Rural fire crews and site fire teams need to put water on roofs, stacks and steep ground that a ladder or hand line can't reach safely. They want an electric folding multirotor drone that carries a forward-pointing fire lance, fed through a hose by a pump on the ground. It travels in a van and is opened by one person beside the fire. It works outdoors in spray and smoke, from rough ground. The pilot needs a view ahead and straight down.

We expect to build 200 a year. The kit also holds a bought eight-tube canister dispenser, packed loose; mounting it is outside this job.

The maker is a light-equipment firm with metal cutting, machining, tube work, plastics and electronics assembly. Its regular suppliers cover castings, forgings, extrusions, mouldings, printed parts, springs, foam, rubber and coatings. Carbon laminate is outside its supply.

| Need | Target or limit |
|---|---|
| Payload, including lance and filled hose | 12 kg |
| Hover with that payload | 12 min |
| Full thrust | at least twice take-off weight |
| Mass with battery, without payload | 22 kg at most |
| Circle swept by the rotors | 2.5 m at most |
| Packed size, with whatever comes off by hand removed | 1.2 x 1.0 x 0.75 m |
| Opening and locking for flight | by one person, no tools; one missed lock must not drop a rotor |
| Water supply | 25 mm lay-flat hose, 5 bar at the aircraft, surges to 10 bar |
| Flow at 5 bar | at least 70 l/min |
| Jet outlet | at least 300 mm outside the rotor circle |
| Pull of the hanging hose | 120 N |
| Landing | twice take-off weight, level |
| Emergency stop | by the pilot, independent of the flight computer |

**Design reasoning**

**What has to be lifted**

I allow 18 kg for the aircraft with its battery. With 12 kg of payload it takes off at 30 kg, or 294 N, so with six rotors, a number I settle below, each hovers at 49 N. Twice the weight needs 98 N a rotor; I size the drives for 120 N.

The jet pushes back too. An 8 mm bore at 5 bar gives 2 x 50.3 mm² x 0.5 MPa = 50 N, which the aircraft holds by leaning about 10 degrees. The hose hangs 115 mm behind the centre. Its 120 N makes 13.8 N m, which the four front and rear rotors, 675 mm fore and aft, correct with about 5 N each.

**Six arms that fold downward**

The propellers are 662 mm across and the motors sit 780 mm from the centre. Neighbouring tips pass 118 mm apart and the swept circle is 2,222 mm.

Four larger rotors would save two drives. For the same disc area they need 811 mm propellers. With the same tip gap and fold pins 300 mm out, the arm beyond the pin is 357 mm but the folded blade is 379 mm, so it would lie across the hinge. With six rotors, a 305 mm blade folds along a 480 mm arm and leaves room for the latch.

Folding sideways fails because neighbouring hinges are 300 mm apart and each arm reaches 530 mm past its pin, so the arms would have to stack. Folding down uses the height under the hub. With pins at 575 mm, the lamp at a hanging arm's tip clears the floor by 45 mm.

The battery could go on top, but 112 mm of pack on a hub that ends at 613 mm nearly fills the 750 mm height and covers the antennas. It goes in a cage below, with the lance under it, between the two front arms.

**The hinge and its two locks**

At 120 N the fold pin sees 120 x 0.48 = 58 N m. I place the pin 14 mm below the tube's axis so that thrust closes machined faces above it. They press harder toward the top, so I take the force 20 mm up: the faces carry 2.9 kN, and the pin carries the same before the lock adds its preload. The 8 mm pin of hardened 420 stainless is tapped M4 at both ends, so its shear planes are rings of 37 mm²: 2,900 / 75 = 39 MPa.

A screwed sleeve could lock the joint, but it takes several turns on each of six arms and can look closed when it isn't. I use an over-centre lever with a short link. The link is a differential screw, M4 against M3, so a turn changes its length by 0.2 mm. It is set until the lever's tip closes at 25 to 35 N. I estimate 570 N in the link, which acts 34 mm from the pin and gives 19 N m. A drive of about 0.9 kg pulls down with 4.2 N m.

If the lever is missed, a sprung 8 mm plunger has already snapped into the fork as the arm came level. The arm's weight binds it, so it releases only while a hand bears the arm.

The arm tube is 30 x 1.2 in 6061, turned to 29.8 where the hinge clamps it. At the clamp's mouth, 120 x 412 / 686 mm³ gives 72 MPa. The inner stub changes from a 40 mm square to a 35 mm round and is hollow. At 1,200 a year, investment casting in A356 suits that shape better than milling it out, and only the seats, holes and threads are machined. Two collars stand between the hub plates, 44 mm apart, and turn 78 N m into a pull and push of 1.8 kN.

**Drives and current**

A rotor needs 1.4 N m at 3,800 rpm to hover and 3.4 N m at 6,000 rpm for 120 N. The bought direct-drive motor is rated at 1.8 and peaks at 3.5 N m. Its 8 mm shaft runs in two ball bearings. At 150 rpm a volt, 44.4 V gives 6,660 rpm unloaded, so a tired pack won't reach full thrust.

The blades are moulded in glass-filled nylon, as 2,400 a year justify two tools. Each turns on a 12 mm pin held at both ends.

Hover takes about 3,800 W, or 86 A. The 22 Ah pack holds 977 Wh, and 12 minutes use 760 Wh. The main connector bears 180 A lasting and 400 A peak, against about 335 A with every drive at its peak.

A shorted lead could start a fire, so the pack is bought with a 250 A slow fuse inside, at the root of its plus lead. The peak is 335 / 250 = 1.34 times its rating, which a slow fuse should bear through a burst of full thrust. It is too large to guard the arms' thinner leads. Each of those has a 60 A fuse of its own, soldered under the distribution board, for a peak of 335 / 6 = 56 A.

Two power leads and a signal lead run inside each arm and cross over the fold pin, so nothing hangs out of an arm to snag. The heading comes from two satellite antennas 212 mm apart, because a compass would sit close to the main leads. The throttle signals pass a gate on the distribution board, which the radio's stop line or a latching button shuts whatever the flight controller does.

**Hub, cage and skids**

The plates are laser-cut aluminium, 7075 for the hub plates and cage floor. The hinge forks, tongues and levers, the clamps and the sockets are milled from 6061. The canopy is thermoformed ASA; the skirts below it carry feet and screw lugs and are printed in PA12.

The camera hangs from a shelf in front of the cage. Straight above the lance, it would have the 23 mm tube about 45 mm below its lens, hiding the middle of the picture when it looks down. I hang the gimbal 34 mm to the right. The edge of its 18 mm glass then clears the tube by 34 - 9 - 11.5 = 13.5 mm, and the tube enters the picture only about 21 degrees from its middle. The folded front arm stays more than 100 mm from the camera.

A landing at twice the weight puts 147 N on each leg if they share it evenly. The feet stand 190 mm outboard of the leg tops. Even if the cross tubes did nothing, the 18 x 1.5 leg would see 26 N m at its socket's mouth, or 87 MPa. I choose 7075 for rough handling.

**Water**

The lance is 23 x 1 tube, then 20 x 1, joined by an M20 x 1.5 coupler that parts by hand. At 10 bar the larger tube's hoop stress is 1 x 10.5 / 1 = 10.5 MPa. An ideal 8 mm jet at 5 bar passes 95 l/min; with losses in the 14 mm passages I expect about 83. The hose comes off at a bought quick coupling rated for 16 bar.

**Building and servicing it**

Each arm is built on the bench from its hinge outward, with its leads drawn through, then set on the lower plate. The upper plate closes the hub. The cage follows, then the arm and signal leads are plugged in through a 140 mm hatch. The board is 134 mm across its corners, so it comes out the same way. Bridge, canopy, landing gear and lance go on last. The battery lifts in over a low stop at the cage's open rear and is strapped down.

**Check against the brief**

- Payload of 12 kg: to be tested; at 30 kg take-off a drive needs 1.4 N m on average, and a rear one about 1.55 with the hose's pull, of its rated 1.8 N m.
- Hover of 12 minutes: to be tested; by calculation it uses 78 % of the pack.
- Thrust: to be tested; with a fresh pack I expect 720 / 294 = 2.4 times the weight.
- Mass: not shown. 18 kg is an estimate. Aluminium tubes and plates may bring it to 20, only 9 % under the limit of 22, and the 12 minutes would then use about 86 % of the pack; the parts' masses are to be added up from the model before release, and the aircraft is to be weighed.
- Rotor circle: met, 2.22 m against 2.5.
- Packed size: met, about 0.98 x 0.83 x 0.66 m against 1.2 x 1.0 x 0.75, with the front lance section unscrewed. The rear tube stays on and sets the length.
- Opening without tools: to be tested. No step needs a tool, and a missed lever leaves the catch holding, but the catch's release force and the smooth lance coupler have to be tried in wet gloves.
- Flow: to be tested, 83 l/min expected against 70.
- Surge of 10 bar: to be tested, for the bonded joints and seals.
- Jet outlet: met, 389 mm outside the rotor circle against 300.
- Hose pull: the rear lance hanger takes 197 N; the clamped assembly is to be pull-tested.
- Landing: to be tested. The legs have margin, at 87 MPa against a yield of about 500, but the sockets and the 2.5 mm plate need a drop test, and before it a sum for the 147 x 0.19 = 28 N m that each leg can bring them.
- Emergency stop: to be tested. The gate doesn't depend on the flight controller, but each way of tripping it must be tried.
- Spray: to be tested. The speed controllers are potted, foam bungs close the stubs, and stubs and pods have drains.
- Smoke and rough ground: not shown. The camera's picture and the open motors have to be tried in smoke, and the slope on which the skids stand safely has to be worked out. Stones under the folded arms have only 45 mm.
- Pilot's view: met, ahead and straight down. The camera tilts through 90 degrees and looks down past the lance, 13.5 mm clear of it.

Some weak spots stay open. The folded arm meets a bare metal stop and must be lowered by hand until the fork is given a buffer. Each latch has to be set individually. The filled hose holds 0.49 kg of water a metre, so the payload limits the working height: water alone reaches 12 kg at 12 / 0.49 = 24 m, before lance and jacket are counted. The buyer has yet to say what height is needed.

The motors' supply has no contactor, so the battery plug is the isolator. If the main fuse opened in flight, the aircraft would fall, so its time-current curve must be checked against 335 A for the longest burst, and a larger fuse chosen if it falls short. Before release all the fuses must be tested to carry their peak, and to break the pack's full short-circuit current before it burns the leads behind them.

design.py (build123d, millimetres) builds the pieces and their assembly, and ends with product, the parts list, where each made piece names the folder of its shop programs. Its other words: bodies: what moves as one, the first standing still; joins: how the copies of a body hold; joints: a tree, each at 0 in the pose drawn; stops: copies that meet at the end of a range; loops: pins that close a linkage; followers: pushed along until they touch; springs: their two ends; cables: drawn only; order: each copy with the way it comes from, and how far; show: about six seconds of the product at work; beside: lies by the product; carries: the load of its use; yearly: how many are made in a year; spec: the ratings, loads, sizes and flows of such a product; drives: what moves each axis; tools: tool points with their payload; balances: it walks, flies, swims or balances. Part 1 of 4:

FILE: design.py
"""Folding six-rotor lifter with a fire lance, folded on its skids. x is forward, y left, z up."""

import functools
import math

from build123d import *


# Screws
CLEAR = {3: 3.4, 4: 4.5}
PITCH = {3: 0.5, 4: 0.7, 6: 1, 12: 0.75, 20: 1.5}
TAPPING_PILOT, SPOT_D = 2.3, 6.4
SEAT, STUB_SEAT = 0.15, 0.05  # clamp bores over drawn tube (+-0.1), and over the turned ends of stub and arm tube
GLUE_GAP, TUBE_GLUE_GAP, DOWEL_PRESS = 0.1, 0.3, 0.02

# Arms
ARM_ANGLES = (30, 90, 150, 210, 270, 330)
FOLDS = (80, 90, 90, 90, 90, 86)  # how far each arm hangs
FOLD_MAX = 90
PIN_R, PIN_Z = 300, 575  # the fold pins
AXIS_UP = 14  # tube axis over the fold pin
HUB_Z = PIN_Z + AXIS_UP
MOTOR_S = 480  # fold pin to rotor axis
ARM_D, ARM_WALL = 30, 1.2  # the walls of all tubes
ARM_FROM = 32
ARM_END_D, ARM_END_L, ARM_END_EDGE = 29.8, 37, 0.3  # turned to size where the tongue clamps it
POD_NOSE = 36
ARM_L = MOTOR_S + POD_NOSE - ARM_FROM
WIRE_HOLE_D, WIRE_HOLE_X, WIRE_BUSH = 22, -16.5, (18, 10)  # an XT60 passes the bush's bore
KEY_SCREW_X, KEY_DOWEL_X, KEY_DOWEL, KEY_PLAY = 54, -35, (4, 10), 0.05  # they clock the tube in the tongue and the pod on the tube
DRAIN_D, POD_DRAIN_X, STUB_DRAIN_X = 3.4, 31, 150

# Stub and hub
STUB_SQUARE, STUB_CORNER, STUB_D, STUB_WALL = 40, 8, 35, (2, 2.5)
STUB_FROM, STUB_NECK, STUB_ROUND, STUB_TO = 84, 155, 235, 287
COLLAR_RS, COLLAR_T, COLLAR_PITCH, COLLAR_THREAD = (91, 129), 9, 49, 9
COLLAR_TOP, COLLAR_FOOT, COLLAR_ROUND = 21, -23, 0.8
COLLAR_SCREWS = [(x, j * COLLAR_PITCH / 2) for x in COLLAR_RS for j in (-1, 1)]
BUNG_X, BUNG_T, BUNG_SQUEEZE, SIGNAL_UP = 96, 10, 0.6, 5
HUB_T, ROOF_T = 2.5, 3
DECK_Z = HUB_Z + COLLAR_FOOT  # top of the lower plate
BELLY_Z = DECK_Z - HUB_T
ROOF_Z = HUB_Z + COLLAR_TOP  # underside of the upper plate
ROOF_APOTHEM, HATCH_D = 136, 140
BRIDGE, BRIDGE_PITCH = (164, 44, 2), (152, 28)
WELL, HUB_WAY, SHELF_WAY = (40, 34), (20, 16), (16, 12)  # hole, and its grommet's bore, which the leads' plugs pass

# Shell
SHELL_QUARTER = [(157, 0), (141, 41), (104, 105), (39, 145)]
SEAM_Z, SEAM_GAP, GROOVE = 592, 0.4, 0.6
CANOPY_WALL, SKIRT_WALL, SHELL_DRAFT, SKIRT_LEAN = 1.3, 2, 5, 10
CROWN_Z, CROWN_R, CROWN_CROSS_R = 652, 390, 980
TERRACE_STEP, TERRACE_LEAN, RIDGE, EAVES_R = 9, 30, 2, 3.5
VALLEY_DEPTH, VALLEY_R, VALLEY_SLOPE = 6, 460, 11  # the crease along the spine, which runs out toward both ends
SPINE_EDGE = [(185, 57), (84, 61), (38, 69), (-8, 95), (-62, 83), (-185, 52)]
SHOULDER_EDGE = [(185, 72), (84, 97), (45, 114), (11, 132), (-50, 116), (-185, 90)]
SHELL_SCREW_Z = 597.5
SKIRT_FEET = [(131, 27), (85, 102), (42, 129)]
NOTCH, NOTCH_CORNER, SHELL_HOLE_D = STUB_SQUARE + 1.6, 5, 4

# Hinge
FORK_BACK, FORK_BLOCK, FORK_WALL, FORK_FACE = -54, -12, -8, 25
FORK_W, FORK_GAP, FORK_BOTTOM, FORK_TOP, FORK_ROOF = 40, 32.1, -9, 34, 26
FORK_EAR_W, FORK_EAR_H, FORK_ROUND_TO = 54, 13, 1
FORK_SCREWS = [(x, y) for x in (-49, -36) for y in (-23, 23)]
FORK_SLIT_TO, FORK_WAY, LEVER_ROOM_Z = -24, 22, 21.5
STUB_SCREW_X, STUB_SCREW_L, STUB_SCREW_HOLE = -18.5, 12, 4.1
SLIT, SAW_D, TONGUE_SAW = 1.2, 50, (58, -20)
FOLD_THREAD, LEVER_THREAD, EYE_THREAD, PIN_PLAY = (4, 8.5), (3, 6.5), (3, 6.5), 0.03
FOLD_PIN_D, BUSH_D, BUSH_L, BUSH_FLANGE = 8, 10, 7.5, 15
TONGUE_W, TONGUE_CHANNEL, TONGUE_FLOOR, TONGUE_WAY, TONGUE_NOSE, TONGUE_TOP = 30, 23, 7, 20, 7.5, 22
TONGUE_FLANGE, TONGUE_END, TONGUE_SLEEVE = 31, 68, 36
TONGUE_EAR_W, TONGUE_SCREWS, TONGUE_SCREW_Z = 10, (47, 61), -9
LUG_R, LUG_W, LUG_SLOT = 5, 15, 6.8
TONGUE_LAND = AXIS_UP + TONGUE_SLEEVE / 2
TONGUE_FLANK = AXIS_UP + math.sqrt(TONGUE_SLEEVE ** 2 - LUG_W ** 2) / 2
LEVER_PIVOT, LINK_PIVOT = (20, 34), (30, 35.5)
LEVER_ARM, LEVER_BOSS = 45, 5.5
LEVER_HOME = math.degrees(math.asin((TONGUE_LAND + LEVER_BOSS - LEVER_PIVOT[1]) / LEVER_ARM))  # its boss lies on the tongue, 4 degrees past centre
BARREL_HOME = (LEVER_PIVOT[0] + LEVER_ARM * math.cos(math.radians(LEVER_HOME)), TONGUE_LAND + LEVER_BOSS)
LINK_L = math.dist(LINK_PIVOT, BARREL_HOME)
LINK_HOME = math.degrees(math.asin((BARREL_HOME[1] - LINK_PIVOT[1]) / LINK_L))
STOP_GIVE = 0.06  # degrees that the flight stop gives as the lever passes centre
LEVER_L, LEVER_W, LEVER_TIP_W, LEVER_TOP, LEVER_WEB = 72, 24, 12, 9, 2.5
LEVER_PIN_D, LEVER_PIN_L, BARREL_D, BARREL_L = 5, 32, 8, 17
LINK_PIN_D, LINK_PIN_L, EYE_D, EYE_L, EYE_NOSE = 4, 14, 6.5, 12, 2
LINK_SCREW_L, LINK_SCREW_IN, LINK_THREADS, LINK_RUN_OUT, TOMMY_D, TOMMY_AT = 30, 4.5, (9, 10), 1, 1.6, 14
SPRING_WIRE, SPRING_R, SPRING_COIL, SPRING_LEG, SPRING_LOOP = 0.8, 3.3, (2.5, 7.7), 13, 15  # coils and legs
SPRING_BEND, SPRING_TURNS, SPRING_PRELOAD = 1.6, 5, 8  # preload: degrees, with the arm fully folded
SPRING_SEAT = LEVER_PIVOT[1] - SPRING_R - SPRING_WIRE / 2

# The safety catch, which lies across the tongue
CATCH_AT, CATCH_D, CATCH_PLAY, CATCH_TRAVEL = (17, 1), 8, 0.05, 4
CATCH_TAIL, CATCH_L, CATCH_DOME, CATCH_LAND, CATCH_WAIST = 1, 18.5, 1.5, 3, 5.5
CATCH_PIN, CATCH_BORE, CATCH_POCKET = (3, 14), 20, (7.8, 27)
CATCH_PIN_AT = (CATCH_AT[0] + (CATCH_WAIST + CATCH_PIN[0]) / 2 + 0.1, -CATCH_TAIL - CATCH_LAND - CATCH_PIN[0] / 2)
CATCH_SPRING_D, CATCH_WIRE, CATCH_COILS, CATCH_FREE = 7, 0.6, 7, 21
CATCH_FITTED = CATCH_POCKET[1] - TONGUE_W / 2 + CATCH_TAIL
CATCH_HOLE, CATCH_DISH, RAMP_FROM, RAMP = 8.4, 12, 8, (3, 5)  # in the fork's right cheek

# Drive pod, from the tube's axis under the rotor
MOUNT_D, MOUNT_W, MOUNT_TAIL, MOUNT_SADDLE = 76, 45, -60, -42
MOUNT_FLOOR, MOUNT_TOP, MOUNT_GAP = 17, 36, 0.4
BAY_D, BAY_FLOOR, MOTOR_SCREW_Z, SPREADER_H = 58, 20, 20, 6
PHASE_R, PHASE_PITCH, PHASE_PIN = 20, 20, (4, 7.5)
POD_SCREWS = [(x, y) for x in (-34, -3, 28) for y in (-18.8, 18.8)]
MOTOR_SCREWS = [(x, y) for x in (-16, 16) for y in (-29, 29)]
CAP_EAR, CAP_BODY, CAP_HALF, CAP_BEVEL, CAP_KEEL, CAP_KEEL_W = -9, -18, 15.6, 5, -26, 18
FIN_DEPTH, RIB_DEPTH = 11, 5
MOTOR_D, MOTOR_H, MOTOR_BASE_T, SHAFT_D = 72, 32, 4.5, 8
STATOR_D, STATOR_H, STATOR_Z, SLOTS, POLES = 62, 18, 8, 24, 28
BEARING_ZS = (3, 18)
LENS_D, LENS_H, LENS_WALL, PILOT_LENS_Z = 28, 14, 1.5, -21

# Propeller
PIVOT_R, ROOT_D, ROOT_T, BLADE_L = 26, 28, 6.5, 305
GATE_LAND = 0.25  # depth of the flat behind the blade's root, to which its gate is trimmed
PROP_BAR_W, PROP_PLATE_T, PROP_CAP_T, PROP_BOSS_D, PROP_PCD = 24, 5, 3, 22, 14
PIVOT_D, PIVOT_PRESS, PIVOT_PLAY, PIVOT_HEAD, PIVOT_SPIGOT, PIVOT_THREAD = 12, 0.03, 0.3, (14.5, 1.5), (6, 2.8), (4, 9.5)
PIVOT_SUNK, SPIGOT_PLAY, THRUST_T, WAVE_GAP = 0.2, 0.05, 1.6, 0.6
WAVE_DS, WAVE_T = (12.3, 18), 0.2
PROP_GAP = 2 * THRUST_T + ROOT_T + WAVE_GAP
BLADE_Z = PROP_PLATE_T + THRUST_T + ROOT_T / 2
BLADE_TOE = 2.3  # the folded blades lean together
BLADE_LAND = 0.8
# at each tenth of the length: leading edge, trailing edge, pitch angle, thickness, camber
BLADE_ROWS = [(11, -11, 0, 6, 0), (14, -15, 6.5, 6, 0.3), (19, -20.5, 13, 5.3, 1.1), (21, -22, 15, 4.6, 1.6), (19.5, -20.5, 14, 4.2, 1.6), (17.5, -18, 12, 3.8, 1.4),
              (15.5, -16, 10.5, 3.3, 1.2), (13.5, -14, 9, 2.8, 1.1), (11.5, -12, 8, 2.4, 0.9), (9, -9.5, 7, 2, 0.7), (6, -6, 6, 1.6, 0.4)]
HOLDER_T, HOLDER_SLOT, HOLDER_MOUTH, HOLDER_GRIP = 12, (76, 17), 22, 0.4
HOLDER_PLACES = ((342, 1), (304, -1), (324, 1), (324, -1), (324, -1), (324, 1))  # how far down each arm, and the side of its mouth
HOLDER_PARK = 108  # from the fold pin, clear of the blades' tips

# Landing gear
LEG_D, LEG_WALL, LEG_X, LEG_SPLAY = 18, 1.5, 51, 19
SKID_Y, SKID_L, FOAM_D, FOAM_BORE, FOAM_L = 290, 380, 26, 17.5, 115
SKID_Z = FOAM_D / 2
LEG_RUN = (BELLY_Z - SKID_Z) / math.cos(math.radians(LEG_SPLAY))  # skid axis to hub plate, along a leg
LEG_TOP_Y = SKID_Y - LEG_RUN * math.sin(math.radians(LEG_SPLAY))
LEG_FOOT, LEG_HEAD = 10.5, 9
LEG_L = LEG_RUN - LEG_FOOT - LEG_HEAD
TEE_D, TEE_L, TEE_H, EAR_W, TEE_SCREW = 23, 35, 48, 10, (13.5, 22)
TEE_SLIT_FROM = 7
TEE_BOLT_HOLE, TEE_BOLT_OFF = 3.2, 2  # a bolt through each tee and the tube that runs on through it
CROSS_D, CROSS_WALL, CROSS_RUN, CROSS_COLLAR, CROSS_COLLAR_D, CROSS_SHOULDER = 16, 1, 130, (-11, 21), 22.4, 19
CROSS_REACH, CROSS_SEAT, CROSS_SLIT_FROM, CROSS_SCREW = 42, 14, 4, (33, 12)
CROSS_L = 2 * (SKID_Y - CROSS_RUN * math.sin(math.radians(LEG_SPLAY)) - CROSS_SEAT)
SOCKET_SQUARE, SOCKET_PITCH, SOCKET_FLOOR, SOCKET_L = 35, 26, 10, 42
SOCKET_SCREW, SOCKET_SAW = (13.5, 34), (27, 36)
BRACE_RUN, BRACE_H, BRACE_T, BRACE_RING, BRACE_GAP = 436, 20, 3, 22.5, 0.3
BRACE_SCREWS = [(x, z) for x in (-34, 34) for z in (-5.5, 5.5)]

# Cage, battery and camera
CAGE_T, CAGE_X, CAGE_Y, CAGE_TAIL, CAGE_Z = 2, 98, 68, -104, 398  # inside faces
BLOCK, BLOCK_L, BLOCK_THREAD, BLOCK_UP_AT, BLOCK_SIDE_AT = 10, 26, 7, 13, 20
FLOOR_TAIL, FLOOR_T = -133, 3
SHELF_Z, SHELF_L, SHELF_W, SHELF_BLOCK_Y = 524, 66, 124, 40
LEAD_AT, LEAD_WAY = (14, 535), (30, 24)  # x and z; hole, and its grommet's bore
BATTERY, BATTERY_X = (206, 112, 112), -17
STOP_BAR, STOP_PAD_T, STOP_SCREW_Y, STOP_THREAD = (10, 60, 15), 2, 22, 7
PAD_L, PAD_T, STRAP_XS, STRAP_W, STRAP_T = 190, 5, (-58, 22), 20, 1.5
CAMERA_X, CAMERA_Y, CAMERA_Z, CAMERA_D, CAMERA_PITCH = 147, -34, 443, 52, 24  # beside the lance, to look down past it
FILTER_D, FILTER_T = 18, 2
BUTTON_Z, CAMERA_WAY, RADIO_WAY, BUTTON_WAY = 544, (114, -16), (-94, 0), (80, 0)
PLUG_RUN, PLUG, PLUG_PITCH = 514, (22, 20, 42), 22
KEEPER_WALL, KEEPER_X, KEEPER_W, KEEPER_H, KEEPER_EAR, KEEPER_PLAY = 2.5, 7, 12, 16, 7, 0.1
PLUG_LEG = (5, PLUG[1] / 2 + KEEPER_WALL + LEG_D / 2)  # the leg's axis, from the middle of the connector

# Lance and hose
LANCE_Z, LANCE_D, TIP_D, LANCE_WALL = 360, 23, 20, 1
LANCE_FROM, COUPLER_X, NOZZLE_X = -78, 563, 1500  # the ends
COUPLER_D, COUPLER_L, COUPLER_SOCKET, COUPLER_WEB = 28, 35, 18, 2
SPIGOT_D, SPIGOT_L, SPIGOT_SOCKET, WATER_D, JET_D = 23, 21, 17, 14, 8  # the bores
NOZZLE_D, NOZZLE_TIP_D, NOZZLE_BARREL, NOZZLE_L = 24, 14, 30, 70
NOZZLE_INLET, NOZZLE_TAPER = TIP_D - 2 * LANCE_WALL, 13  # the bore narrows from the tube's to the jet's by so many degrees a side
NOZZLE_THROAT = COUPLER_SOCKET + (NOZZLE_INLET - JET_D) / 2 / math.tan(math.radians(NOZZLE_TAPER))
SEAL_T, SEAL_SQUEEZE = 2, 0.4
SPIGOT_THREAD = COUPLER_L - COUPLER_SOCKET - COUPLER_WEB - SEAL_T + SEAL_SQUEEZE
LANCE_L = COUPLER_X + COUPLER_SOCKET - LANCE_FROM
TIP_FROM = COUPLER_X + COUPLER_L + SPIGOT_L - SPIGOT_SOCKET
TIP_L = NOZZLE_X - NOZZLE_L + COUPLER_SOCKET - TIP_FROM
HANGER_XS, HANGER_T, HANGER_W, HANGER_SCREW_Y = (-38, 82), 12, 32, 10
INLET_X = LANCE_FROM + COUPLER_SOCKET - COUPLER_L
ELBOW_REACH, COUPLING_D, COUPLING_SOCKET = 20, 32, (22, -22, -40)  # the socket's bore, floor and mouth
COIL_AT, COIL_R, COIL_EYE, COIL_TURNS, HOSE_W = (204, 147), 112, 16, 12, 40

# Distribution board and avionics
BOARD_APOTHEM, BOARD_T, POST_H, POST_AF, POST_R = 58, 2.4, 15, 5.5, 57
POST_ANGLES = (0, 120, 240)
BOARD_Z = DECK_Z + POST_H
XT_R, XT_PITCH, XT_HOLE, THROTTLE_R = 42, 7.2, 2.7, 35
FUSE_R, FUSE, FUSE_END = 25, (12, 7, 4.6), 3  # under the board, one for each arm
TERMINAL_X, TERMINAL_HOLE, TERMINAL_POST, TERMINAL_WASHER = 11, 6.4, (6, 10, 30), (6.1, 11.8, 1.6)
LUG_PALM, LUG_TUBE, LUG_REACH, LUG_TURN = (12, 2), (7.5, 5.5, 11), 24, -75
XT_PINS_R = XT_R + 2
BOARD_PLUGS = {"pilot": (-22, -37), "radio": (-31, 0), "camera": (30, -8), "sensor": (15, -27), "button": (15, 27)}
SENSOR_AT, SENSOR, SENSOR_WINDOW, SENSOR_DROP = (21, -38), (26, 10, 31), 16, 18
SWITCH_D, SWITCH_HEAD, SWITCH_THREAD, SWITCH_L = 12, (14, 1.5), 12, 18
BUTTON_D, BUTTON_T, BUTTON_TRAVEL = 9, 2.5, 1.5
DAMPER_T, PILOT_BOX, GNSS_X, GNSS_D = 3, (66, 44, 17), 106, 46
RADIO_X, RADIO, AERIAL = -127, (36, 44, 14), (6, 30)

# Dispenser
DISPENSER_AT, DISPENSER_TURN, CATCH_DEPTH = (482, -19), -6, 10
DISPENSER, DISPENSER_H, BARREL_ROWS, BARREL_PITCH, CANISTER_D = (205, 265, 40), 140, 68, 59, 44

LOW = (Align.CENTER, Align.CENTER, Align.MIN)
HIGH = (Align.CENTER, Align.CENTER, Align.MAX)
UP, DOWN, FORE, AFT, LEFT, RIGHT = (0, 0, 1), (0, 0, -1), (1, 0, 0), (-1, 0, 0), (0, 1, 0), (0, -1, 0)
BOTH = (-1, 1)


def polar(radius, angle):
    return radius * math.cos(math.radians(angle)), radius * math.sin(math.radians(angle))


def bore(d, depth, along, *mouths):
    """Plain holes in the part being built."""
    with Locations(*[Plane(mouth, z_dir=along).location for mouth in mouths]):
        Cylinder(d / 2, depth, align=LOW, mode=Mode.SUBTRACT)


def blind_thread(m, depth, along, *mouths):
    """Tapped holes, with the tap drill three pitches deeper."""
    bore(m, depth, along, *mouths)
    bore(m - PITCH[m], depth + 3 * PITCH[m], along, *mouths)


def lead_in(d, size, along, *mouths):
    """Chamfers at the mouths of holes."""
    with Locations(*[Plane(mouth, z_dir=along).location for mouth in mouths]):
        Cone(d / 2 + size, d / 2 - size, 2 * size, align=LOW, mode=Mode.SUBTRACT)


def block(x, y, z, mode=Mode.ADD):
    """A box between two values on each axis."""
    with Locations((sum(x) / 2, sum(y) / 2, sum(z) / 2)):
        Box(abs(x[1] - x[0]), abs(y[1] - y[0]), abs(z[1] - z[0]), mode=mode)


def outline(*points, mode=Mode.ADD):
    """A polygon in the sketch being built, whichever way round its points run."""
    turn = sum(a[0] * b[1] - a[1] * b[0] for a, b in zip(points, points[1:] + points[:1]))
    Polygon(*(points if turn > 0 else points[::-1]), align=None, mode=mode)


def mirrored(half):
    """The points of an outline that is symmetric about its first axis."""
    return [*half, *[(x, -y) for x, y in reversed(half) if y]]


def hollow_corners(sketch):
    """The vertices at which a sketch's outline turns inward."""
    face = sketch.faces()[0]
    ring = [Vector(*polar(0.05, 15 * k + 7), 0) for k in range(24)]
    return ShapeList(v for v in sketch.vertices() if sum(face.is_inside(Vector(v) + r) for r in ring) > 13)


def turned(*points):
    """A solid of revolution about z from (radius, z) points."""
    with BuildPart() as part:
        with BuildSketch(Plane.XZ):
            outline(*points)
        revolve(axis=Axis.Z)
    return part.part


def tube(d, wall, length):
    with BuildPart() as part:
        with BuildSketch():
            Circle(d / 2)
            Circle(d / 2 - wall, mode=Mode.SUBTRACT)
        extrude(amount=length)
    return part.part


# ---------------------------------------------------------------- hub and shell

COLLAR_HOLES = [tuple((Rot(0, 0, a) * Pos(x, y)).position)[:2] for a in ARM_ANGLES for x, y in COLLAR_SCREWS]
BRIDGE_HOLES = [(i * BRIDGE_PITCH[0] / 2, j * BRIDGE_PITCH[1] / 2) for i in BOTH for j in BOTH]
SOCKET_HOLES = [(i * LEG_X + u * SOCKET_PITCH / 2, j * LEG_TOP_Y + v * SOCKET_PITCH / 2) for j in BOTH for i in BOTH for u in BOTH for v in BOTH]
BLOCK_HOLES = [(i * (CAGE_X - BLOCK_UP_AT), j * (CAGE_Y - BLOCK / 2)) for i in BOTH for j in BOTH]
POST_HOLES = [polar(POST_R, a) for a in POST_ANGLES]
SKIRT_HOLES = [(i * x, j * y) for x, y in SKIRT_FEET for i in BOTH for j in BOTH]
HANGER_HOLES = [(x, s * HANGER_SCREW_Y) for x in HANGER_XS for s in BOTH]
STOP_XS = [BATTERY_X + s * ((BATTERY[0] + STOP_BAR[0]) / 2 + STOP_PAD_T) for s in BOTH]
STOP_HOLES = [(x, s * STOP_SCREW_Y) for x in STOP_XS for s in BOTH]
HUB_WAYS = (RADIO_WAY, CAMERA_WAY, BUTTON_WAY)
CAMERA_HOLES = [(CAMERA_X + i * CAMERA_PITCH / 2, CAMERA_Y + j * CAMERA_PITCH / 2) for i in BOTH for j in BOTH]
SHELL_PLAN = mirrored([*SHELL_QUARTER, *[(-x, y) for x, y in reversed(SHELL_QUARTER)]])


def inset(points, by):
    """An anticlockwise outline with every side moved inward."""
    corners = [Vector(*p) for p in points]
    out = []
    for a, b, c in zip(corners[-1:] + corners, corners, corners[1:] + corners[:1]):
        m, n = (Vector(*UP).cross(v.normalized()) for v in (b - a, c - b))
        out.append(tuple(b + (m + n) * (by / (1 + m.dot(n))))[:2])
    return out


FOOT_PLAN = inset(SHELL_PLAN, (SEAM_Z - BELLY_Z) * math.tan(math.radians(SKIRT_LEAN)))


def leaning(points, z0, z1, lean, wall=0, corner=0):
    """A prism on an outline at z0 whose sides lean inward."""
    slope = math.radians(lean)
    with BuildPart() as prism:
        for z in (z0, z1):
            with BuildSketch(Plane.XY.offset(z)) as level:
                outline(*inset(points, wall / math.cos(slope) + (z - z0) * math.tan(slope)))
                if corner:
                    fillet(level.vertices(), corner)
        loft(ruled=True)
    return prism.part


def dome(top, ridge=0):
    """What lies under one terrace: arched along and across, the highest with a ridge."""
    half, axis_z = 175, top - CROWN_R
    drop = half ** 2 / (2 * CROWN_CROSS_R)
    with BuildPart() as part:
        with BuildSketch(Plane.YZ):
            with BuildLine():
                if ridge:
                    Polyline((-half, top - drop), (0, top + ridge), (half, top - drop))
                else:
                    ThreePointArc((-half, top - drop), (0, top), (half, top - drop))
                Polyline((half, top - drop), (half, axis_z), (-half, axis_z), (-half, top - drop))
            make_face()
        revolve(axis=Axis((0, 0, axis_z), LEFT), revolution_arc=80)
    return part.part.rotate(Axis((0, 0, axis_z), LEFT), -40)


def valley(top):
    """What the crease takes out of the spine: a flat V on a larger arch, so that it narrows toward both ends."""
    half, floor = 40, top + RIDGE - VALLEY_DEPTH
    rim, arch = floor + half * math.tan(math.radians(VALLEY_SLOPE)), Axis((0, 0, floor - VALLEY_R), LEFT)
    with BuildPart() as part:
        with BuildSketch(Plane.YZ):
            outline((0, floor), (half, rim), (-half, rim))
        revolve(axis=arch, revolution_arc=50)
    return part.part.rotate(arch, -25)


@functools.cache
def canopy_body(wall, bottom):
    """The canopy as a solid, a wall inside its skin, from the height bottom up."""
    flare = (SEAM_Z - bottom) * math.tan(math.radians(SHELL_DRAFT))
    with BuildPart() as body:
        add(dome(CROWN_Z - 2 * TERRACE_STEP - wall))
        for edge, top, ridge in ((SHOULDER_EDGE, CROWN_Z - TERRACE_STEP, 0), (SPINE_EDGE, CROWN_Z, RIDGE)):
            foot = top - 2 * TERRACE_STEP  # the height at which the edge is given
            plan = inset(mirrored(edge), (SEAM_Z - foot) * math.tan(math.radians(TERRACE_LEAN)))
            add(leaning(plan, SEAM_Z, CROWN_Z + 6, TERRACE_LEAN, wall) & dome(top - wall, ridge))
        add(valley(CROWN_Z - wall), mode=Mode.SUBTRACT)
        add(leaning(inset(SHELL_PLAN, -flare), bottom, CROWN_Z + 8, SHELL_DRAFT, wall, 8 - wall), mode=Mode.INTERSECT)
        roof, sides = ({e for f in body.faces() if low < f.normal_at().Z < high for e in f.edges()} for low, high in ((0.75, 1.1), (0, 0.2)))
        fillet([e for e in body.edges() if e in roof & sides and abs(e.center().Y) > 100 and e.center().Z < CROWN_Z - 26], EAVES_R - wall)
    return body.part


def shell_seat(a, b, share):
    """A screw's place on the canopy's side between two corners; its z points out."""
    a, b = Vector(*a), Vector(*b)
    side = (b - a).normalized()
    out, slope = side.cross(Vector(*UP)), math.radians(SHELL_DRAFT)
    at = a + (b - a) * share + Vector(0, 0, SHELL_SCREW_Z) - out * (SHELL_SCREW_Z - SEAM_Z) * math.tan(slope)
    return Plane(at, x_dir=side, z_dir=out * math.cos(slope) + Vector(*UP) * math.sin(slope)).location


END_SEATS = [shell_seat(SHELL_PLAN[i], SHELL_PLAN[i + 1], share) for i, share in ((0, 0.7), (2, 0.5), (-1, 0.3), (-3, 0.5))]
SHELL_SEATS = [Rot(0, 0, turn) * seat for turn in (0, 180) for seat in END_SEATS]


def make_canopy():
    with BuildPart() as canopy:
        add(canopy_body(0, SEAM_Z))
        add(canopy_body(CANOPY_WALL, SEAM_Z - 5), mode=Mode.SUBTRACT)
        for angle in ARM_ANGLES:  # the openings through which the stubs leave
            with BuildSketch(Plane.YZ.rotated((0, 0, angle)).offset(ROOF_APOTHEM - 3)):
                with Locations((0, HUB_Z)):
                    RectangleRounded(NOTCH, NOTCH, NOTCH_CORNER)
            extrude(amount=25, mode=Mode.SUBTRACT)
        with Locations(*SHELL_SEATS):
            Cylinder(SHELL_HOLE_D / 2, 10, mode=Mode.SUBTRACT)
    return canopy.part


def skirt(middle):
    """The wall under the canopy between two stubs, with feet for the lower plate and lugs for the canopy's screws."""
    sector = inset([(0, 0), polar(400, middle - 30), polar(400, middle + 30)], NOTCH / 2)

    def within(x, y):
        return x * math.cos(math.radians(middle)) + y * math.sin(math.radians(middle)) > math.hypot(x, y) * math.cos(math.pi / 6)

    feet = [hole for hole in SKIRT_HOLES if within(*hole)]
    with BuildPart() as part:
        add(leaning(FOOT_PLAN, BELLY_Z, SEAM_Z - SEAM_GAP, -SKIRT_LEAN, 0, 8))
        add(leaning(FOOT_PLAN, BELLY_Z, SEAM_Z, -SKIRT_LEAN, SKIRT_WALL, 8 - SKIRT_WALL), mode=Mode.SUBTRACT)
        with BuildSketch(Plane.XY.offset(DECK_Z)):
            for x, y in feet:
                with Locations(Pos(x, y) * Rot(0, 0, middle) * Pos(8, 0)):
                    SlotOverall(24, 8)
            outline(*inset(FOOT_PLAN, 0.2), mode=Mode.INTERSECT)
        extrude(amount=8)
        bore(TAPPING_PILOT, 8, UP, *[(x, y, DECK_Z) for x, y in feet])
        for seat in (seat for seat in SHELL_SEATS if within(seat.position.X, seat.position.Y)):
            with Locations(seat):
                block((-5, 5), (-5.5, 4.5), (-CANOPY_WALL - 8, -CANOPY_WALL))
                Cylinder(TAPPING_PILOT / 2, 20, mode=Mode.SUBTRACT)
            with Locations(seat * Pos(0, -5.5, 0) * Rot(SHELL_DRAFT + SKIRT_LEAN, 0, 0)):
                block((-5, 5), (-12, 0), (-9, -1.5))
                if middle:  # the groove under the screw
                    block((-GROOVE / 2, GROOVE / 2), (-35, 1), (-GROOVE, 2), Mode.SUBTRACT)
        add(leaning(sector, BELLY_Z - 1, CROWN_Z, 0), mode=Mode.INTERSECT)
    return part.part


def make_end_skirt():
    return skirt(0)


def make_left_skirt():
    """Front left and, turned round, rear right."""
    return skirt(60)


def make_right_skirt():
    return skirt(-60)


def make_lower_plate():
    with BuildPart() as plate:
        with BuildSketch() as face:
            outline(*inset(FOOT_PLAN, SKIRT_WALL + 0.4))
            fillet(face.vertices(), 6)
            Circle(WELL[0] / 2, mode=Mode.SUBTRACT)
            with Locations(*COLLAR_HOLES):
                Circle(CLEAR[4] / 2, mode=Mode.SUBTRACT)
            with Locations(*SOCKET_HOLES, *BLOCK_HOLES, *POST_HOLES, *SKIRT_HOLES):
                Circle(CLEAR[3] / 2, mode=Mode.SUBTRACT)
            with Locations(*HUB_WAYS):  # for the signal leads
                Circle(HUB_WAY[0] / 2, mode=Mode.SUBTRACT)
        extrude(amount=HUB_T)
    return plate.part


def upper_plate_outline():
    with BuildSketch() as face:
        RegularPolygon(ROOF_APOTHEM, 12, major_radius=False, rotation=15)
        fillet(face.vertices(), 6)
        Circle(HATCH_D / 2, mode=Mode.SUBTRACT)
        with Locations(*COLLAR_HOLES):
            Circle(CLEAR[4] / 2, mode=Mode.SUBTRACT)
        with Locations(*[Rot(0, 0, a) * Pos(110, 0) for a in (60, 120, 240, 300)]):
            RectangleRounded(32, 38, 8, mode=Mode.SUBTRACT)
    return face.sketch


def make_upper_plate():
    """The board and its plugs are reached and changed through its hatch."""
    with BuildPart() as plate:
        extrude(upper_plate_outline(), amount=ROOF_T)
        bore(3, ROOF_T, UP, *[(x, y, 0) for x, y in BRIDGE_HOLES])
    return plate.part


def make_avionics_bridge():
    """Carries the flight controller over the hatch."""
    with BuildPart() as bridge:
        with BuildSketch():
            RectangleRounded(*BRIDGE[:2], 4)
            with Locations(*BRIDGE_HOLES):
                Circle(CLEAR[3] / 2, mode=Mode.SUBTRACT)
            with GridLocations(PILOT_BOX[0] + 36, 0, 2, 1):
                RectangleRounded(28, 24, 5, mode=Mode.SUBTRACT)
        extrude(amount=BRIDGE[2])
    return bridge.part


@functools.cache
def stub_body(inside):
    """The stub's skin, or its core, which tapers all along and runs out at both ends."""
    rows = [(STUB_FROM, STUB_SQUARE, STUB_CORNER), (STUB_NECK, STUB_SQUARE, STUB_CORNER)]
    for k in range(1, 7):
        share = (1 - math.cos(math.pi * k / 6)) / 2
        rows.append((STUB_NECK + (STUB_ROUND - STUB_NECK) * k / 6, STUB_SQUARE + (STUB_D - STUB_SQUARE) * share, STUB_CORNER + (STUB_D / 2 - 0.2 - STUB_CORNER) * share))
    if inside:
        rows = [(STUB_FROM - 1, *rows[0][1:]), *rows[1:], (STUB_TO + 1, *rows[-1][1:])]
        walls = [STUB_WALL[0] + (STUB_WALL[1] - STUB_WALL[0]) * (x - STUB_FROM) / (STUB_TO - STUB_FROM) for x, _, _ in rows]
        rows = [(x, size - 2 * wall, corner - wall) for (x, size, corner), wall in zip(rows, walls)]
    with BuildPart() as body:
        for x, size, corner in rows:
            with BuildSketch(Plane.YZ.offset(x)):
                RectangleRounded(size, size, corner)
        loft(ruled=True)
        if not inside:
            with BuildSketch(Plane.YZ.offset(STUB_ROUND)):
                Circle(STUB_D / 2)
            extrude(amount=STUB_TO - STUB_ROUND)
    return body.part


def stub_skin(stock=0):
    """The solid stub with two collars. They stand between the hub's plates, and pass the arm's moment to them as a pull and a push."""
    with BuildPart() as skin:
        add(stub_body(False))
        with BuildSketch(Plane.XY.offset(COLLAR_FOOT - stock)):
            with Locations(*[(x, 0) for x in COLLAR_RS]):
                SlotCenterToCenter(COLLAR_PITCH, COLLAR_T, rotation=90)
        extrude(amount=COLLAR_TOP - COLLAR_FOOT + 2 * stock)
        flanks = [face for face in skin.faces().filter_by(Plane.YZ) if face.inner_wires()]
        fillet([edge for face in flanks for edge in face.inner_wires()[0].edges()], COLLAR_ROUND)
    return skin.part


def make_stub():
    with BuildPart() as stub:
        add(stub_skin())
        add(stub_body(True), mode=Mode.SUBTRACT)
        for z, along in ((COLLAR_TOP, DOWN), (COLLAR_FOOT, UP)):
            blind_thread(4, COLLAR_THREAD, along, *[(x, y, z) for x, y in COLLAR_SCREWS])
        bore(STUB_SCREW_HOLE, 2 * STUB_D, LEFT, (PIN_R + STUB_SCREW_X, -STUB_D, 0))
        bore(DRAIN_D, STUB_SQUARE, DOWN, (STUB_DRAIN_X, 0, 0))
    return stub.part


def make_stub_bung():
    """Keeps spray that runs in at the hinge from the hub; the leads are laid in through its slit."""
    wall = STUB_WALL[0] - BUNG_SQUEEZE
    with BuildPart() as bung:
        with BuildSketch():
            RectangleRounded(STUB_SQUARE - 2 * wall, STUB_SQUARE - 2 * wall, STUB_CORNER - wall)
            SlotCenterToCenter(XT_PITCH, 4, mode=Mode.SUBTRACT)
            Rectangle(2.5, STUB_SQUARE, align=(Align.CENTER, Align.MIN), mode=Mode.SUBTRACT)
        extrude(amount=BUNG_T)
    return bung.part


# ---------------------------------------------------------------- hinge and latch, about the fold pin, arm level

def make_hinge_fork():
    half, (px, pz), slot = FORK_W / 2, LEVER_PIVOT, LEVER_W / 2 + 0.2
    with BuildPart() as fork:
        with BuildSketch(Plane.YZ.offset(FORK_BLOCK)) as end:
            outline(*[(y, z) for z, y in mirrored([(FORK_BOTTOM, half), (25.5, half), (29.5, LEVER_PIN_L / 2), (pz + LUG_R + 1, LEVER_PIN_L / 2)])])
            fillet(hollow_corners(end.sketch_local), 4.2)
            fillet([v for v in end.vertices() if abs(v.X) > half - 0.1], 4)
        extrude(amount=FORK_FACE - FORK_BLOCK)
        with BuildSketch(Plane.XZ) as side:
            outline((FORK_BLOCK, FORK_BOTTOM), (19, FORK_BOTTOM), (FORK_FACE, 1), (FORK_FACE, pz + LUG_R + 1.5), (6, FORK_TOP), (FORK_BLOCK, FORK_TOP))
            fillet(side.vertices().sort_by(Axis.Y)[-1], LUG_R - 1)
            fillet(hollow_corners(side.sketch_local), 6)
        extrude(amount=half, both=True, mode=Mode.INTERSECT)
        with BuildSketch(Plane.YZ.offset(FORK_BACK)) as sleeve:
            with Locations((0, AXIS_UP)):
                Circle(half)
                RectangleRounded(FORK_EAR_W, FORK_EAR_H, 1.5)
            fillet(hollow_corners(sleeve.sketch_local), 6.2)
        extrude(amount=FORK_BLOCK - FORK_BACK)
        # the sleeve's round back runs on to the lever's ears
        with BuildSketch(Plane.YZ.offset(FORK_BLOCK)):
            with Locations((0, AXIS_UP)):
                Rectangle(FORK_EAR_W, FORK_W, align=(Align.CENTER, Align.MIN))
            add(sleeve.sketch_local, mode=Mode.SUBTRACT)
        extrude(amount=FORK_ROUND_TO - FORK_BLOCK, mode=Mode.SUBTRACT)
        # the tongue's room; its back wall is the stop of the folded arm
        with BuildSketch(Plane.YZ.offset(FORK_WALL)):
            with Locations((0, FORK_ROOF - 25)):
                RectangleRounded(FORK_GAP, 50, 4.2)
        extrude(amount=40, mode=Mode.SUBTRACT)
        # the lever's room and the seat of the spring's legs
        for x, z in ((px - SPRING_LEG - 3, SPRING_SEAT), (px - 7, LEVER_ROOM_Z)):
            with BuildSketch(Plane.XY.offset(z)):
                with Locations((x + 20, 0)):
                    RectangleRounded(40, 2 * slot, 3.2)
            extrude(amount=25, mode=Mode.SUBTRACT)
        bore(STUB_D + STUB_SEAT, STUB_TO - PIN_R - FORK_BACK, FORE, (FORK_BACK, 0, AXIS_UP))
        lead_in(STUB_D + STUB_SEAT, 0.5, FORE, (FORK_BACK, 0, AXIS_UP))
        bore(FORK_WAY, FORK_WALL - FORK_BACK, FORE, (FORK_BACK, 0, AXIS_UP))
        bore(FOLD_PIN_D, FORK_W, LEFT, (0, -half, 0))
        bore(LEVER_PIN_D, FORK_W, LEFT, (px, -half, pz))
        # the catch's hole, dished for a thumb, and the ramp that presses the catch in as the arm rises
        bore(CATCH_HOLE, half, LEFT, (CATCH_AT[0], -half, CATCH_AT[1]))
        lead_in(CATCH_HOLE, (CATCH_DISH - CATCH_HOLE) / 2, LEFT, (CATCH_AT[0], -half, CATCH_AT[1]))
        with BuildSketch(Plane.YZ.offset(RAMP_FROM)):
            outline((-FORK_GAP / 2, FORK_BOTTOM), (-FORK_GAP / 2 - RAMP[0], FORK_BOTTOM), (-FORK_GAP / 2, FORK_BOTTOM + RAMP[1]))
        extrude(amount=FORK_FACE - RAMP_FROM, mode=Mode.SUBTRACT)
        bore(4, FORK_EAR_W, LEFT, (STUB_SCREW_X, -FORK_EAR_W / 2, AXIS_UP))  # two set screws reach into the stub
        ear_top = AXIS_UP + FORK_EAR_H / 2
        bore(SPOT_D, half, UP, *[(x, y, ear_top) for x, y in FORK_SCREWS])
        bore(3, FORK_EAR_H + 4, DOWN, *[(x, y, ear_top) for x, y in FORK_SCREWS])
        bore(CLEAR[3], FORK_EAR_H / 2, DOWN, *[(x, y, ear_top) for x, y in FORK_SCREWS])
        block((FORK_BACK, FORK_SLIT_TO), (-FORK_EAR_W, FORK_EAR_W), (AXIS_UP - SLIT / 2, AXIS_UP + SLIT / 2), Mode.SUBTRACT)
    return fork.part


def make_hinge_tongue():
    (qx, qz), land, flank, half = LINK_PIVOT, TONGUE_LAND, TONGUE_FLANK, FORK_W / 2
    with BuildPart() as tongue:
        with BuildSketch(Plane.XZ) as side:
            outline((-TONGUE_NOSE, FORK_WALL), (FORK_FACE, FORK_WALL), (FORK_FACE, TONGUE_TOP), (2, TONGUE_TOP), (-TONGUE_NOSE, 4))
            fillet(side.vertices().sort_by_distance((-TONGUE_NOSE, FORK_WALL))[0], TONGUE_NOSE)
        extrude(amount=TONGUE_W / 2, both=True)
        with BuildSketch(Plane.XY.offset(TONGUE_FLOOR)):
            with Locations((FORK_FACE - 25, 0)):
                RectangleRounded(50, TONGUE_CHANNEL, 4.2)
        extrude(amount=40, mode=Mode.SUBTRACT)
        # the flange whose back is the flight stop
        with BuildSketch(Plane.YZ.offset(FORK_FACE)):
            outline(*[(y, z) for z, y in mirrored([(FORK_WALL, TONGUE_W / 2), (-3, half), (26.5, half), (flank, 16)])])
        extrude(amount=TONGUE_FLANGE - FORK_FACE)
        with BuildSketch(Plane.YZ.offset(TONGUE_FLANGE)) as sleeve:
            with Locations((0, AXIS_UP)):
                Circle(TONGUE_SLEEVE / 2)
            with Locations((0, TONGUE_SCREW_Z + 6.5)):
                RectangleRounded(TONGUE_EAR_W, 20, 1.5)
            with Locations((0, land)):
                Rectangle(LUG_W, 14)
            fillet(hollow_corners(sleeve.sketch_local), 4.2)
            with Locations((0, flank)):
                Rectangle(TONGUE_SLEEVE, 20, align=(Align.CENTER, Align.MIN), mode=Mode.SUBTRACT)
        extrude(amount=TONGUE_END - TONGUE_FLANGE)
        # the lugs of the link, and the land on which the lever stops past centre
        with BuildSketch(Plane.XZ) as lug:
            outline((FORK_FACE, 26), (TONGUE_END, 26), (TONGUE_END, land), (44, land), (qx + 3, qz + LUG_R), (FORK_FACE, qz + LUG_R))
            fillet(hollow_corners(lug.sketch_local), 6)
            fillet(lug.vertices().group_by(Axis.Y)[-1], LUG_R - 0.5)
        extrude(amount=LUG_W / 2, both=True)
        with BuildSketch(Plane.XY.offset(land - 1)):
            with Locations((FORK_FACE + 9, 0)):
                SlotOverall(28, LUG_SLOT)
        extrude(amount=12, mode=Mode.SUBTRACT)
        bore(ARM_END_D + STUB_SEAT, TONGUE_END - ARM_FROM, AFT, (TONGUE_END, 0, AXIS_UP))
        lead_in(ARM_END_D + STUB_SEAT, 0.5, AFT, (TONGUE_END, 0, AXIS_UP))
        bore(TONGUE_WAY, ARM_FROM - FORK_FACE + 1, AFT, (ARM_FROM, 0, AXIS_UP))
        bore(3, land - AXIS_UP, DOWN, (KEY_SCREW_X, 0, land))
        bore(BUSH_D, TONGUE_W, LEFT, (0, -TONGUE_W / 2, 0))
        for d, depth in ((CATCH_D, CATCH_BORE), CATCH_POCKET):
            bore(d, depth, LEFT, (CATCH_AT[0], -TONGUE_W / 2, CATCH_AT[1]))
        bore(CATCH_PIN[0] - DOWEL_PRESS, TONGUE_FLOOR - FORK_WALL, DOWN, (*CATCH_PIN_AT, TONGUE_FLOOR))
        bore(LINK_PIN_D - DOWEL_PRESS, LUG_W, LEFT, (qx, -LUG_W / 2, qz))
        mouths = [(x, -TONGUE_EAR_W / 2, TONGUE_SCREW_Z) for x in TONGUE_SCREWS]
        bore(3, TONGUE_EAR_W, LEFT, *mouths)
        bore(CLEAR[3], TONGUE_EAR_W / 2, LEFT, *mouths)
        with BuildSketch(Plane.XZ):  # the slit, as the saw leaves it
            SlotCenterPoint((TONGUE_END + 10, TONGUE_SAW[1]), TONGUE_SAW, SAW_D)
        extrude(amount=SLIT / 2, both=True, mode=Mode.SUBTRACT)
    return tongue.part


def make_latch_lever():
    """About its pin; x runs to the link's barrel."""
    under = LEVER_TOP - LEVER_WEB
    with BuildPart() as lever:
        with BuildSketch(Plane.XZ) as side:
            outline((-3.6, 2.7), (0.9, -4.4), (9, -2.5), (LEVER_ARM - 12, -2.5), (LEVER_ARM - 1.3, -5.3), (LEVER_ARM + 3.2, -4.4), (LEVER_ARM + 15, under),
                    (LEVER_L, under), (LEVER_L, LEVER_TOP), (7, LEVER_TOP), (-2.3, 3.9))
            Circle(4.5)
            with Locations((LEVER_ARM, 0)):
                Circle(LEVER_BOSS)
            fillet([side.vertices().sort_by_distance(p)[0] for p in ((9, -2.5), (LEVER_ARM - 12, -2.5), (LEVER_ARM + 15, under))], 4.2)
        extrude(amount=LEVER_W / 2, both=True)
        with BuildSketch() as plan:
            outline(*mirrored([(-6, LEVER_W / 2), (12, LEVER_W / 2), (LEVER_L, LEVER_TIP_W / 2)]))
            fillet(plan.vertices().group_by(Axis.X)[-1], 3)
        extrude(amount=12, both=True, mode=Mode.INTERSECT)
        with BuildSketch(Plane.XY.offset(under)):
            outline(*mirrored([(-6, LUG_W / 2 + 0.4), (22, LUG_W / 2 + 0.4), (38, 4.5), (LEVER_L, 4.5)]))
        extrude(amount=-15, mode=Mode.SUBTRACT)
        with BuildSketch():
            with Locations((-2, 0)):
                RectangleRounded(20, LUG_W + 0.8, 3.2)
        extrude(amount=12, mode=Mode.SUBTRACT)
        bore(LEVER_PIN_D, LEVER_W, LEFT, (0, -LEVER_W / 2, 0))
        bore(BARREL_D, LEVER_W, LEFT, (LEVER_ARM, -LEVER_W / 2, 0))
    return lever.part


def pin(d, length, m=0, depth=0):
    """A chamfered pin about its middle, tapped at both ends if m is given."""
    with BuildPart() as part:
        Cylinder(d / 2, length)
        chamfer(part.edges().filter_by(GeomType.CIRCLE), 0.3)
        for s in BOTH if m else ():
            blind_thread(m, depth, (0, 0, -s), (0, 0, s * length / 2))
    return part.part


def make_fold_pin():
    return pin(FOLD_PIN_D - PIN_PLAY, FORK_W - 0.1, *FOLD_THREAD)


def make_lever_pin():
    return pin(LEVER_PIN_D - PIN_PLAY, LEVER_PIN_L - 0.1, *LEVER_THREAD)


def make_lever_barrel():
    """Turns in the lever and carries the link's screw."""
    with BuildPart() as barrel:
        add(pin(BARREL_D - PIN_PLAY, BARREL_L))
        bore(4, 2 * BARREL_D, FORE, (-BARREL_D, 0, 0))
    return barrel.part


def make_link_screw():
    """M3 in the eye, M4 in the barrel: a turn with a tommy bar changes the link by 0.2.

    It is drawn without preload. At assembly it is lengthened, by about half a turn, until the lever's tip closes at 25 to 35 N,
    and locked by its nut: the pins' play is then taken up, and the link presses the flight stop shut with about 570 N.
    """
    step = LINK_THREADS[0] + LINK_RUN_OUT
    with BuildPart() as screw:
        add(turned((0, 0), (1.1, 0), (1.5, 0.4), (1.5, step), (2, step + 0.5), (2, LINK_SCREW_L - 0.5), (1.5, LINK_SCREW_L), (0, LINK_SCREW_L)))
        bore(TOMMY_D, 6, LEFT, (0, -3, TOMMY_AT))
    return screw.part


def make_link_eye():
    """About its pin. A nut locks the link's screw against it."""
    with BuildPart() as eye:
        with BuildSketch(Plane.XZ) as half:
            outline((0, -EYE_D / 2), (EYE_D / 2, -EYE_D / 2), (EYE_D / 2, EYE_L), (0, EYE_L))
            fillet(half.vertices().group_by(Axis.Y)[0].sort_by(Axis.X)[-1], EYE_NOSE)
        revolve(axis=Axis.Z)
        bore(LINK_PIN_D + PIN_PLAY, EYE_D, LEFT, (0, -EYE_D / 2, 0))
        blind_thread(*EYE_THREAD, DOWN, (0, 0, EYE_L))
    return eye.part


CATCH_DOME_R = ((CATCH_D - CATCH_PLAY) ** 2 / 4 + CATCH_DOME ** 2) / (2 * CATCH_DOME)
CATCH_GROOVE = (CATCH_LAND, CATCH_LAND + CATCH_PIN[0] + CATCH_TRAVEL)


def make_safety_catch():
    """Snaps into the fork as the arm comes level, and holds it there wherever the lever stands.

    The arm's weight binds it: a thumb presses it in only while the other hand bears the arm. A pin in its waist keeps it.
    """
    r, waist, (low, high) = (CATCH_D - CATCH_PLAY) / 2, CATCH_WAIST / 2, CATCH_GROOVE
    with BuildPart() as catch:
        with BuildSketch(Plane.XZ):
            with BuildLine():
                side = Polyline((0, CATCH_L), (0, 0), (r - 0.3, 0), (r, 0.3), (r, low), (waist, low), (waist, high), (r, high), (r, CATCH_L - CATCH_DOME))
                RadiusArc(side @ 0, side @ 1, CATCH_DOME_R)
            make_face()
        revolve(axis=Axis.Z)
    return catch.part


def make_catch_spring():
    return tube(CATCH_SPRING_D, CATCH_WIRE, CATCH_FITTED)

def latch_pose(fold):
    """The slopes of lever and link at a fold angle."""
    eye = (Rot(0, fold, 0) * Pos(LINK_PIVOT[0], 0, LINK_PIVOT[1])).position
    dx, dz = eye.X - LEVER_PIVOT[0], eye.Z - LEVER_PIVOT[1]
    span = math.hypot(dx, dz)
    lever = math.atan2(dz, dx) + math.acos((LEVER_ARM ** 2 + span ** 2 - LINK_L ** 2) / (2 * LEVER_ARM * span))
    link = math.atan2(LEVER_ARM * math.sin(lever) - dz, LEVER_ARM * math.cos(lever) - dx)
    return math.degrees(lever), math.degrees(link)


def latch_spring(fold):
    """A double torsion spring about the lever's pin: legs on the fork, loop on the lever."""
    inner, outer = SPRING_COIL[0] + SPRING_WIRE / 2, SPRING_COIL[1] - SPRING_WIRE / 2
    top, lever = LEVER_TOP + SPRING_WIRE / 2, Rot(0, -latch_pose(fold)[0], 0)
    half = [(SPRING_R, inner, 0), (SPRING_R, inner, top), (SPRING_LOOP, inner, top)]
    points = [(lever * Pos(*p)).position for p in [*half, *[(x, -y, z) for x, y, z in reversed(half)]]]
    with BuildPart() as spring:
        with BuildLine() as loop:
            FilletPolyline(*points, radius=SPRING_BEND)
        with BuildSketch(Plane(points[0], z_dir=points[1] - points[0])):
            Circle(SPRING_WIRE / 2)
        sweep(path=loop.wire())
        for s in BOTH:
            with Locations(Plane((0, s * (inner + outer) / 2, 0), z_dir=LEFT)):
                Cylinder(SPRING_R + SPRING_WIRE / 2 + 0.03, outer - inner + SPRING_WIRE + 0.06)
                Cylinder(SPRING_R - SPRING_WIRE / 2 - 0.03, outer - inner + SPRING_WIRE + 0.06, mode=Mode.SUBTRACT)
            with Locations(Plane((0, s * outer, -SPRING_R), z_dir=AFT)):
                Cylinder(SPRING_WIRE / 2, SPRING_LEG, align=LOW)
    return spring.part


def make_latch_spring():
    return latch_spring(FOLD_MAX)


def make_left_front_spring():
    return latch_spring(FOLDS[0])


def make_right_front_spring():
    return latch_spring(FOLDS[-1])


# ---------------------------------------------------------------- arm, pod and propeller

def make_arm_tube():
    with BuildPart() as part:
        with BuildSketch(Plane.YZ):
            Circle(ARM_D / 2)
            Circle(ARM_D / 2 - ARM_WALL, mode=Mode.SUBTRACT)
        extrude(amount=ARM_L)
        with BuildSketch(Plane.YZ):  # the tongue's seat
            Circle(ARM_D / 2)
            Circle(ARM_END_D / 2, mode=Mode.SUBTRACT)
        extrude(amount=ARM_END_L, mode=Mode.SUBTRACT)
        chamfer(part.faces().sort_by(Axis.X)[0].outer_wire().edges(), ARM_END_EDGE)
        bore(WIRE_HOLE_D, ARM_D, UP, (MOTOR_S - ARM_FROM + WIRE_HOLE_X, 0, 0))
        bore(3 + KEY_PLAY, ARM_D, UP, (KEY_SCREW_X - ARM_FROM, 0, 0))
        bore(KEY_DOWEL[0] + KEY_PLAY, ARM_D, UP, (MOTOR_S - ARM_FROM + KEY_DOWEL_X, 0, 0))
        bore(DRAIN_D, ARM_D, DOWN, (MOTOR_S - ARM_FROM + POD_DRAIN_X, 0, 0))
    return part.part


KEY_DOWEL_Z = ARM_D / 2 - 2.5  # its lower end


def make_motor_mount():
    """The upper half of the tube's clamp, with the controller's bay and a finned tail."""
    with BuildPart() as mount:
        with BuildSketch(Plane.XY.offset(MOUNT_FLOOR)) as plan:
            Circle(MOUNT_D / 2)
            outline(*mirrored([(MOUNT_TAIL, MOUNT_W / 2), (0, MOUNT_W / 2), polar(MOUNT_D / 2, 55), (POD_NOSE, MOUNT_W / 2)]))
            fillet(hollow_corners(plan.sketch_local), 6.2)
            fillet(plan.vertices().group_by(Axis.X)[0], 3)
            outline(*mirrored([(POD_NOSE, MOUNT_D), (MOUNT_D, MOUNT_D)]), mode=Mode.SUBTRACT)
        extrude(amount=MOUNT_TOP - MOUNT_FLOOR)
        block((MOUNT_SADDLE, POD_NOSE), (-MOUNT_W / 2, MOUNT_W / 2), (MOUNT_GAP, MOUNT_FLOOR))
        bore(ARM_D, POD_NOSE - MOUNT_SADDLE, FORE, (MOUNT_SADDLE, 0, 0))
        bore(BAY_D, MOUNT_TOP, UP, (0, 0, BAY_FLOOR))
        bore(WIRE_HOLE_D, BAY_FLOOR, UP, (WIRE_HOLE_X, 0, 0))
        for d, more in ((KEY_DOWEL[0] - DOWEL_PRESS, 0), (KEY_DOWEL[0] - 0.2, 1)):
            bore(d, KEY_DOWEL_Z + KEY_DOWEL[1] + more, UP, (KEY_DOWEL_X, 0, 0))
        with BuildSketch(Plane.XY.offset(MOUNT_TOP)):
            with Locations((MOUNT_TAIL + 5, 0)), GridLocations(0, 7, 1, 6):
                SlotOverall(34, 4.4)
        extrude(amount=-FIN_DEPTH, mode=Mode.SUBTRACT)
        blind_thread(3, 8, UP, *[(x, y, MOUNT_GAP) for x, y in POD_SCREWS])
        bore(CLEAR[3], MOUNT_TOP, UP, *[(x, y, MOUNT_FLOOR) for x, y in MOTOR_SCREWS])
        bore(6, MOTOR_SCREW_Z - MOUNT_FLOOR, UP, *[(x, y, MOUNT_FLOOR) for x, y in MOTOR_SCREWS])
    return mount.part


def make_wire_bush():
    """Lines the cables' way from the tube into the bay; z = 0 is the bay's floor."""
    (way_d, length), r, lip = WIRE_BUSH, WIRE_HOLE_D / 2 + 0.15, WIRE_HOLE_D / 2 + 1
    return turned((way_d / 2, -length), (r, -length), (r, 0), (lip, 0), (lip, 1.5), (way_d / 2, 1.5))


def make_mount_cap():
    """The lower half of the tube's clamp, with a ribbed keel."""
    with BuildPart() as cap:
        block((MOUNT_SADDLE, POD_NOSE), (-MOUNT_W / 2, MOUNT_W / 2), (CAP_EAR, -MOUNT_GAP))
        with BuildSketch(Plane.YZ.offset(MOUNT_SADDLE)):
            outline(*[(y, z) for z, y in mirrored([(CAP_EAR, CAP_HALF), (CAP_BODY + CAP_BEVEL, CAP_HALF), (CAP_BODY, CAP_HALF - CAP_BEVEL)])])
        extrude(amount=POD_NOSE - MOUNT_SADDLE)
        block((MOUNT_SADDLE + 16, POD_NOSE), (-CAP_KEEL_W / 2, CAP_KEEL_W / 2), (CAP_KEEL, CAP_BODY))
        with BuildSketch(Plane.XY.offset(CAP_KEEL)):
            with Locations((3, 0)), GridLocations(7, 0, 7, 1):
                Rectangle(4.4, CAP_KEEL_W)
        extrude(amount=RIB_DEPTH, mode=Mode.SUBTRACT)
        bore(ARM_D, POD_NOSE - MOUNT_SADDLE, FORE, (MOUNT_SADDLE, 0, 0))
        bore(CLEAR[3], -CAP_EAR, DOWN, *[(x, y, 0) for x, y in POD_SCREWS])
        bore(DRAIN_D, -CAP_KEEL, DOWN, (POD_DRAIN_X, 0, 0))  # at the lowest point of the hanging arm
    return cap.part


@functools.cache
def lens_body(inside):
    """The lamp's dome and the pilot light under it, or the room in them; z points out of the tube."""
    wall = LENS_WALL * inside
    with BuildPart() as body:
        for x, radius, high, corner in ((0, LENS_D / 2 - 0.4, LENS_H, 9), (-PILOT_LENS_Z, 5, LENS_H - 4, 3.5)):
            with BuildSketch(Plane.XZ) as half:
                outline((x, 0), (x + radius - wall, 0), (x + radius - wall - 0.5, high - wall), (x, high - wall))
                fillet(half.vertices().group_by(Axis.Y)[-1].sort_by(Axis.X)[-1], corner - wall)
            revolve(axis=Axis((x, 0, 0), UP))
    return body.part


def make_lamp_lens():
    spigot = ARM_D / 2 - ARM_WALL - TUBE_GLUE_GAP  # a drawn tube's bore strays twice as far as its outside
    with BuildPart() as lens:
        with BuildSketch() as flange:
            Circle(ARM_D / 2 + 0.5)
            with Locations((-PILOT_LENS_Z / 2 + 2, 0)):
                SlotCenterToCenter(-PILOT_LENS_Z - 4, 13)
            fillet(hollow_corners(flange.sketch_local), 2)
        extrude(amount=LENS_WALL)
        add(lens_body(False))
        add(lens_body(True), mode=Mode.SUBTRACT)
        Cylinder(spigot, 3, align=HIGH)
        Cylinder(LENS_D / 2 - 0.4 - LENS_WALL, 3, align=HIGH, mode=Mode.SUBTRACT)
    return lens.part


def make_lamp():
    with BuildPart() as lamp:
        Cylinder(LENS_D / 2 - 0.4 - LENS_WALL - GLUE_GAP / 2, 2.4, align=HIGH)
        with PolarLocations(6, 3):
            Box(5, 5, 1.6, align=LOW)
    return lamp.part


PHASE_PLACES = [polar(PHASE_R, k * PHASE_PITCH) for k in (-1, 0, 1)]


def make_speed_controller():
    """On the bay's floor: heat spreader, board, capacitors, and three sockets into which the motor plugs as it is set down."""
    top = SPREADER_H + 1.6
    with BuildPart() as unit:
        block((-3, 23), (-15, 15), (0, SPREADER_H))
        with BuildSketch(Plane.XY.offset(SPREADER_H)):
            Circle(BAY_D / 2 - 1)
            Rectangle(BAY_D, 38, mode=Mode.INTERSECT)
        extrude(amount=top - SPREADER_H)
        with Locations(*[Plane((-10, y, top + 2.7), z_dir=FORE) for y in (-11, 11)]):
            Cylinder(3.15, 18)
        with Locations((8, 0, top)), GridLocations(7, 9, 2, 3):
            Box(5, 6, 1.2, align=LOW)
        with BuildSketch(Plane.XY.offset(top)), Locations(*PHASE_PLACES):
            Circle(PHASE_PIN[0] / 2 + 0.8)
            Circle(PHASE_PIN[0] / 2, mode=Mode.SUBTRACT)
        extrude(amount=MOUNT_TOP - BAY_FLOOR - top - 0.5)
    return unit.part
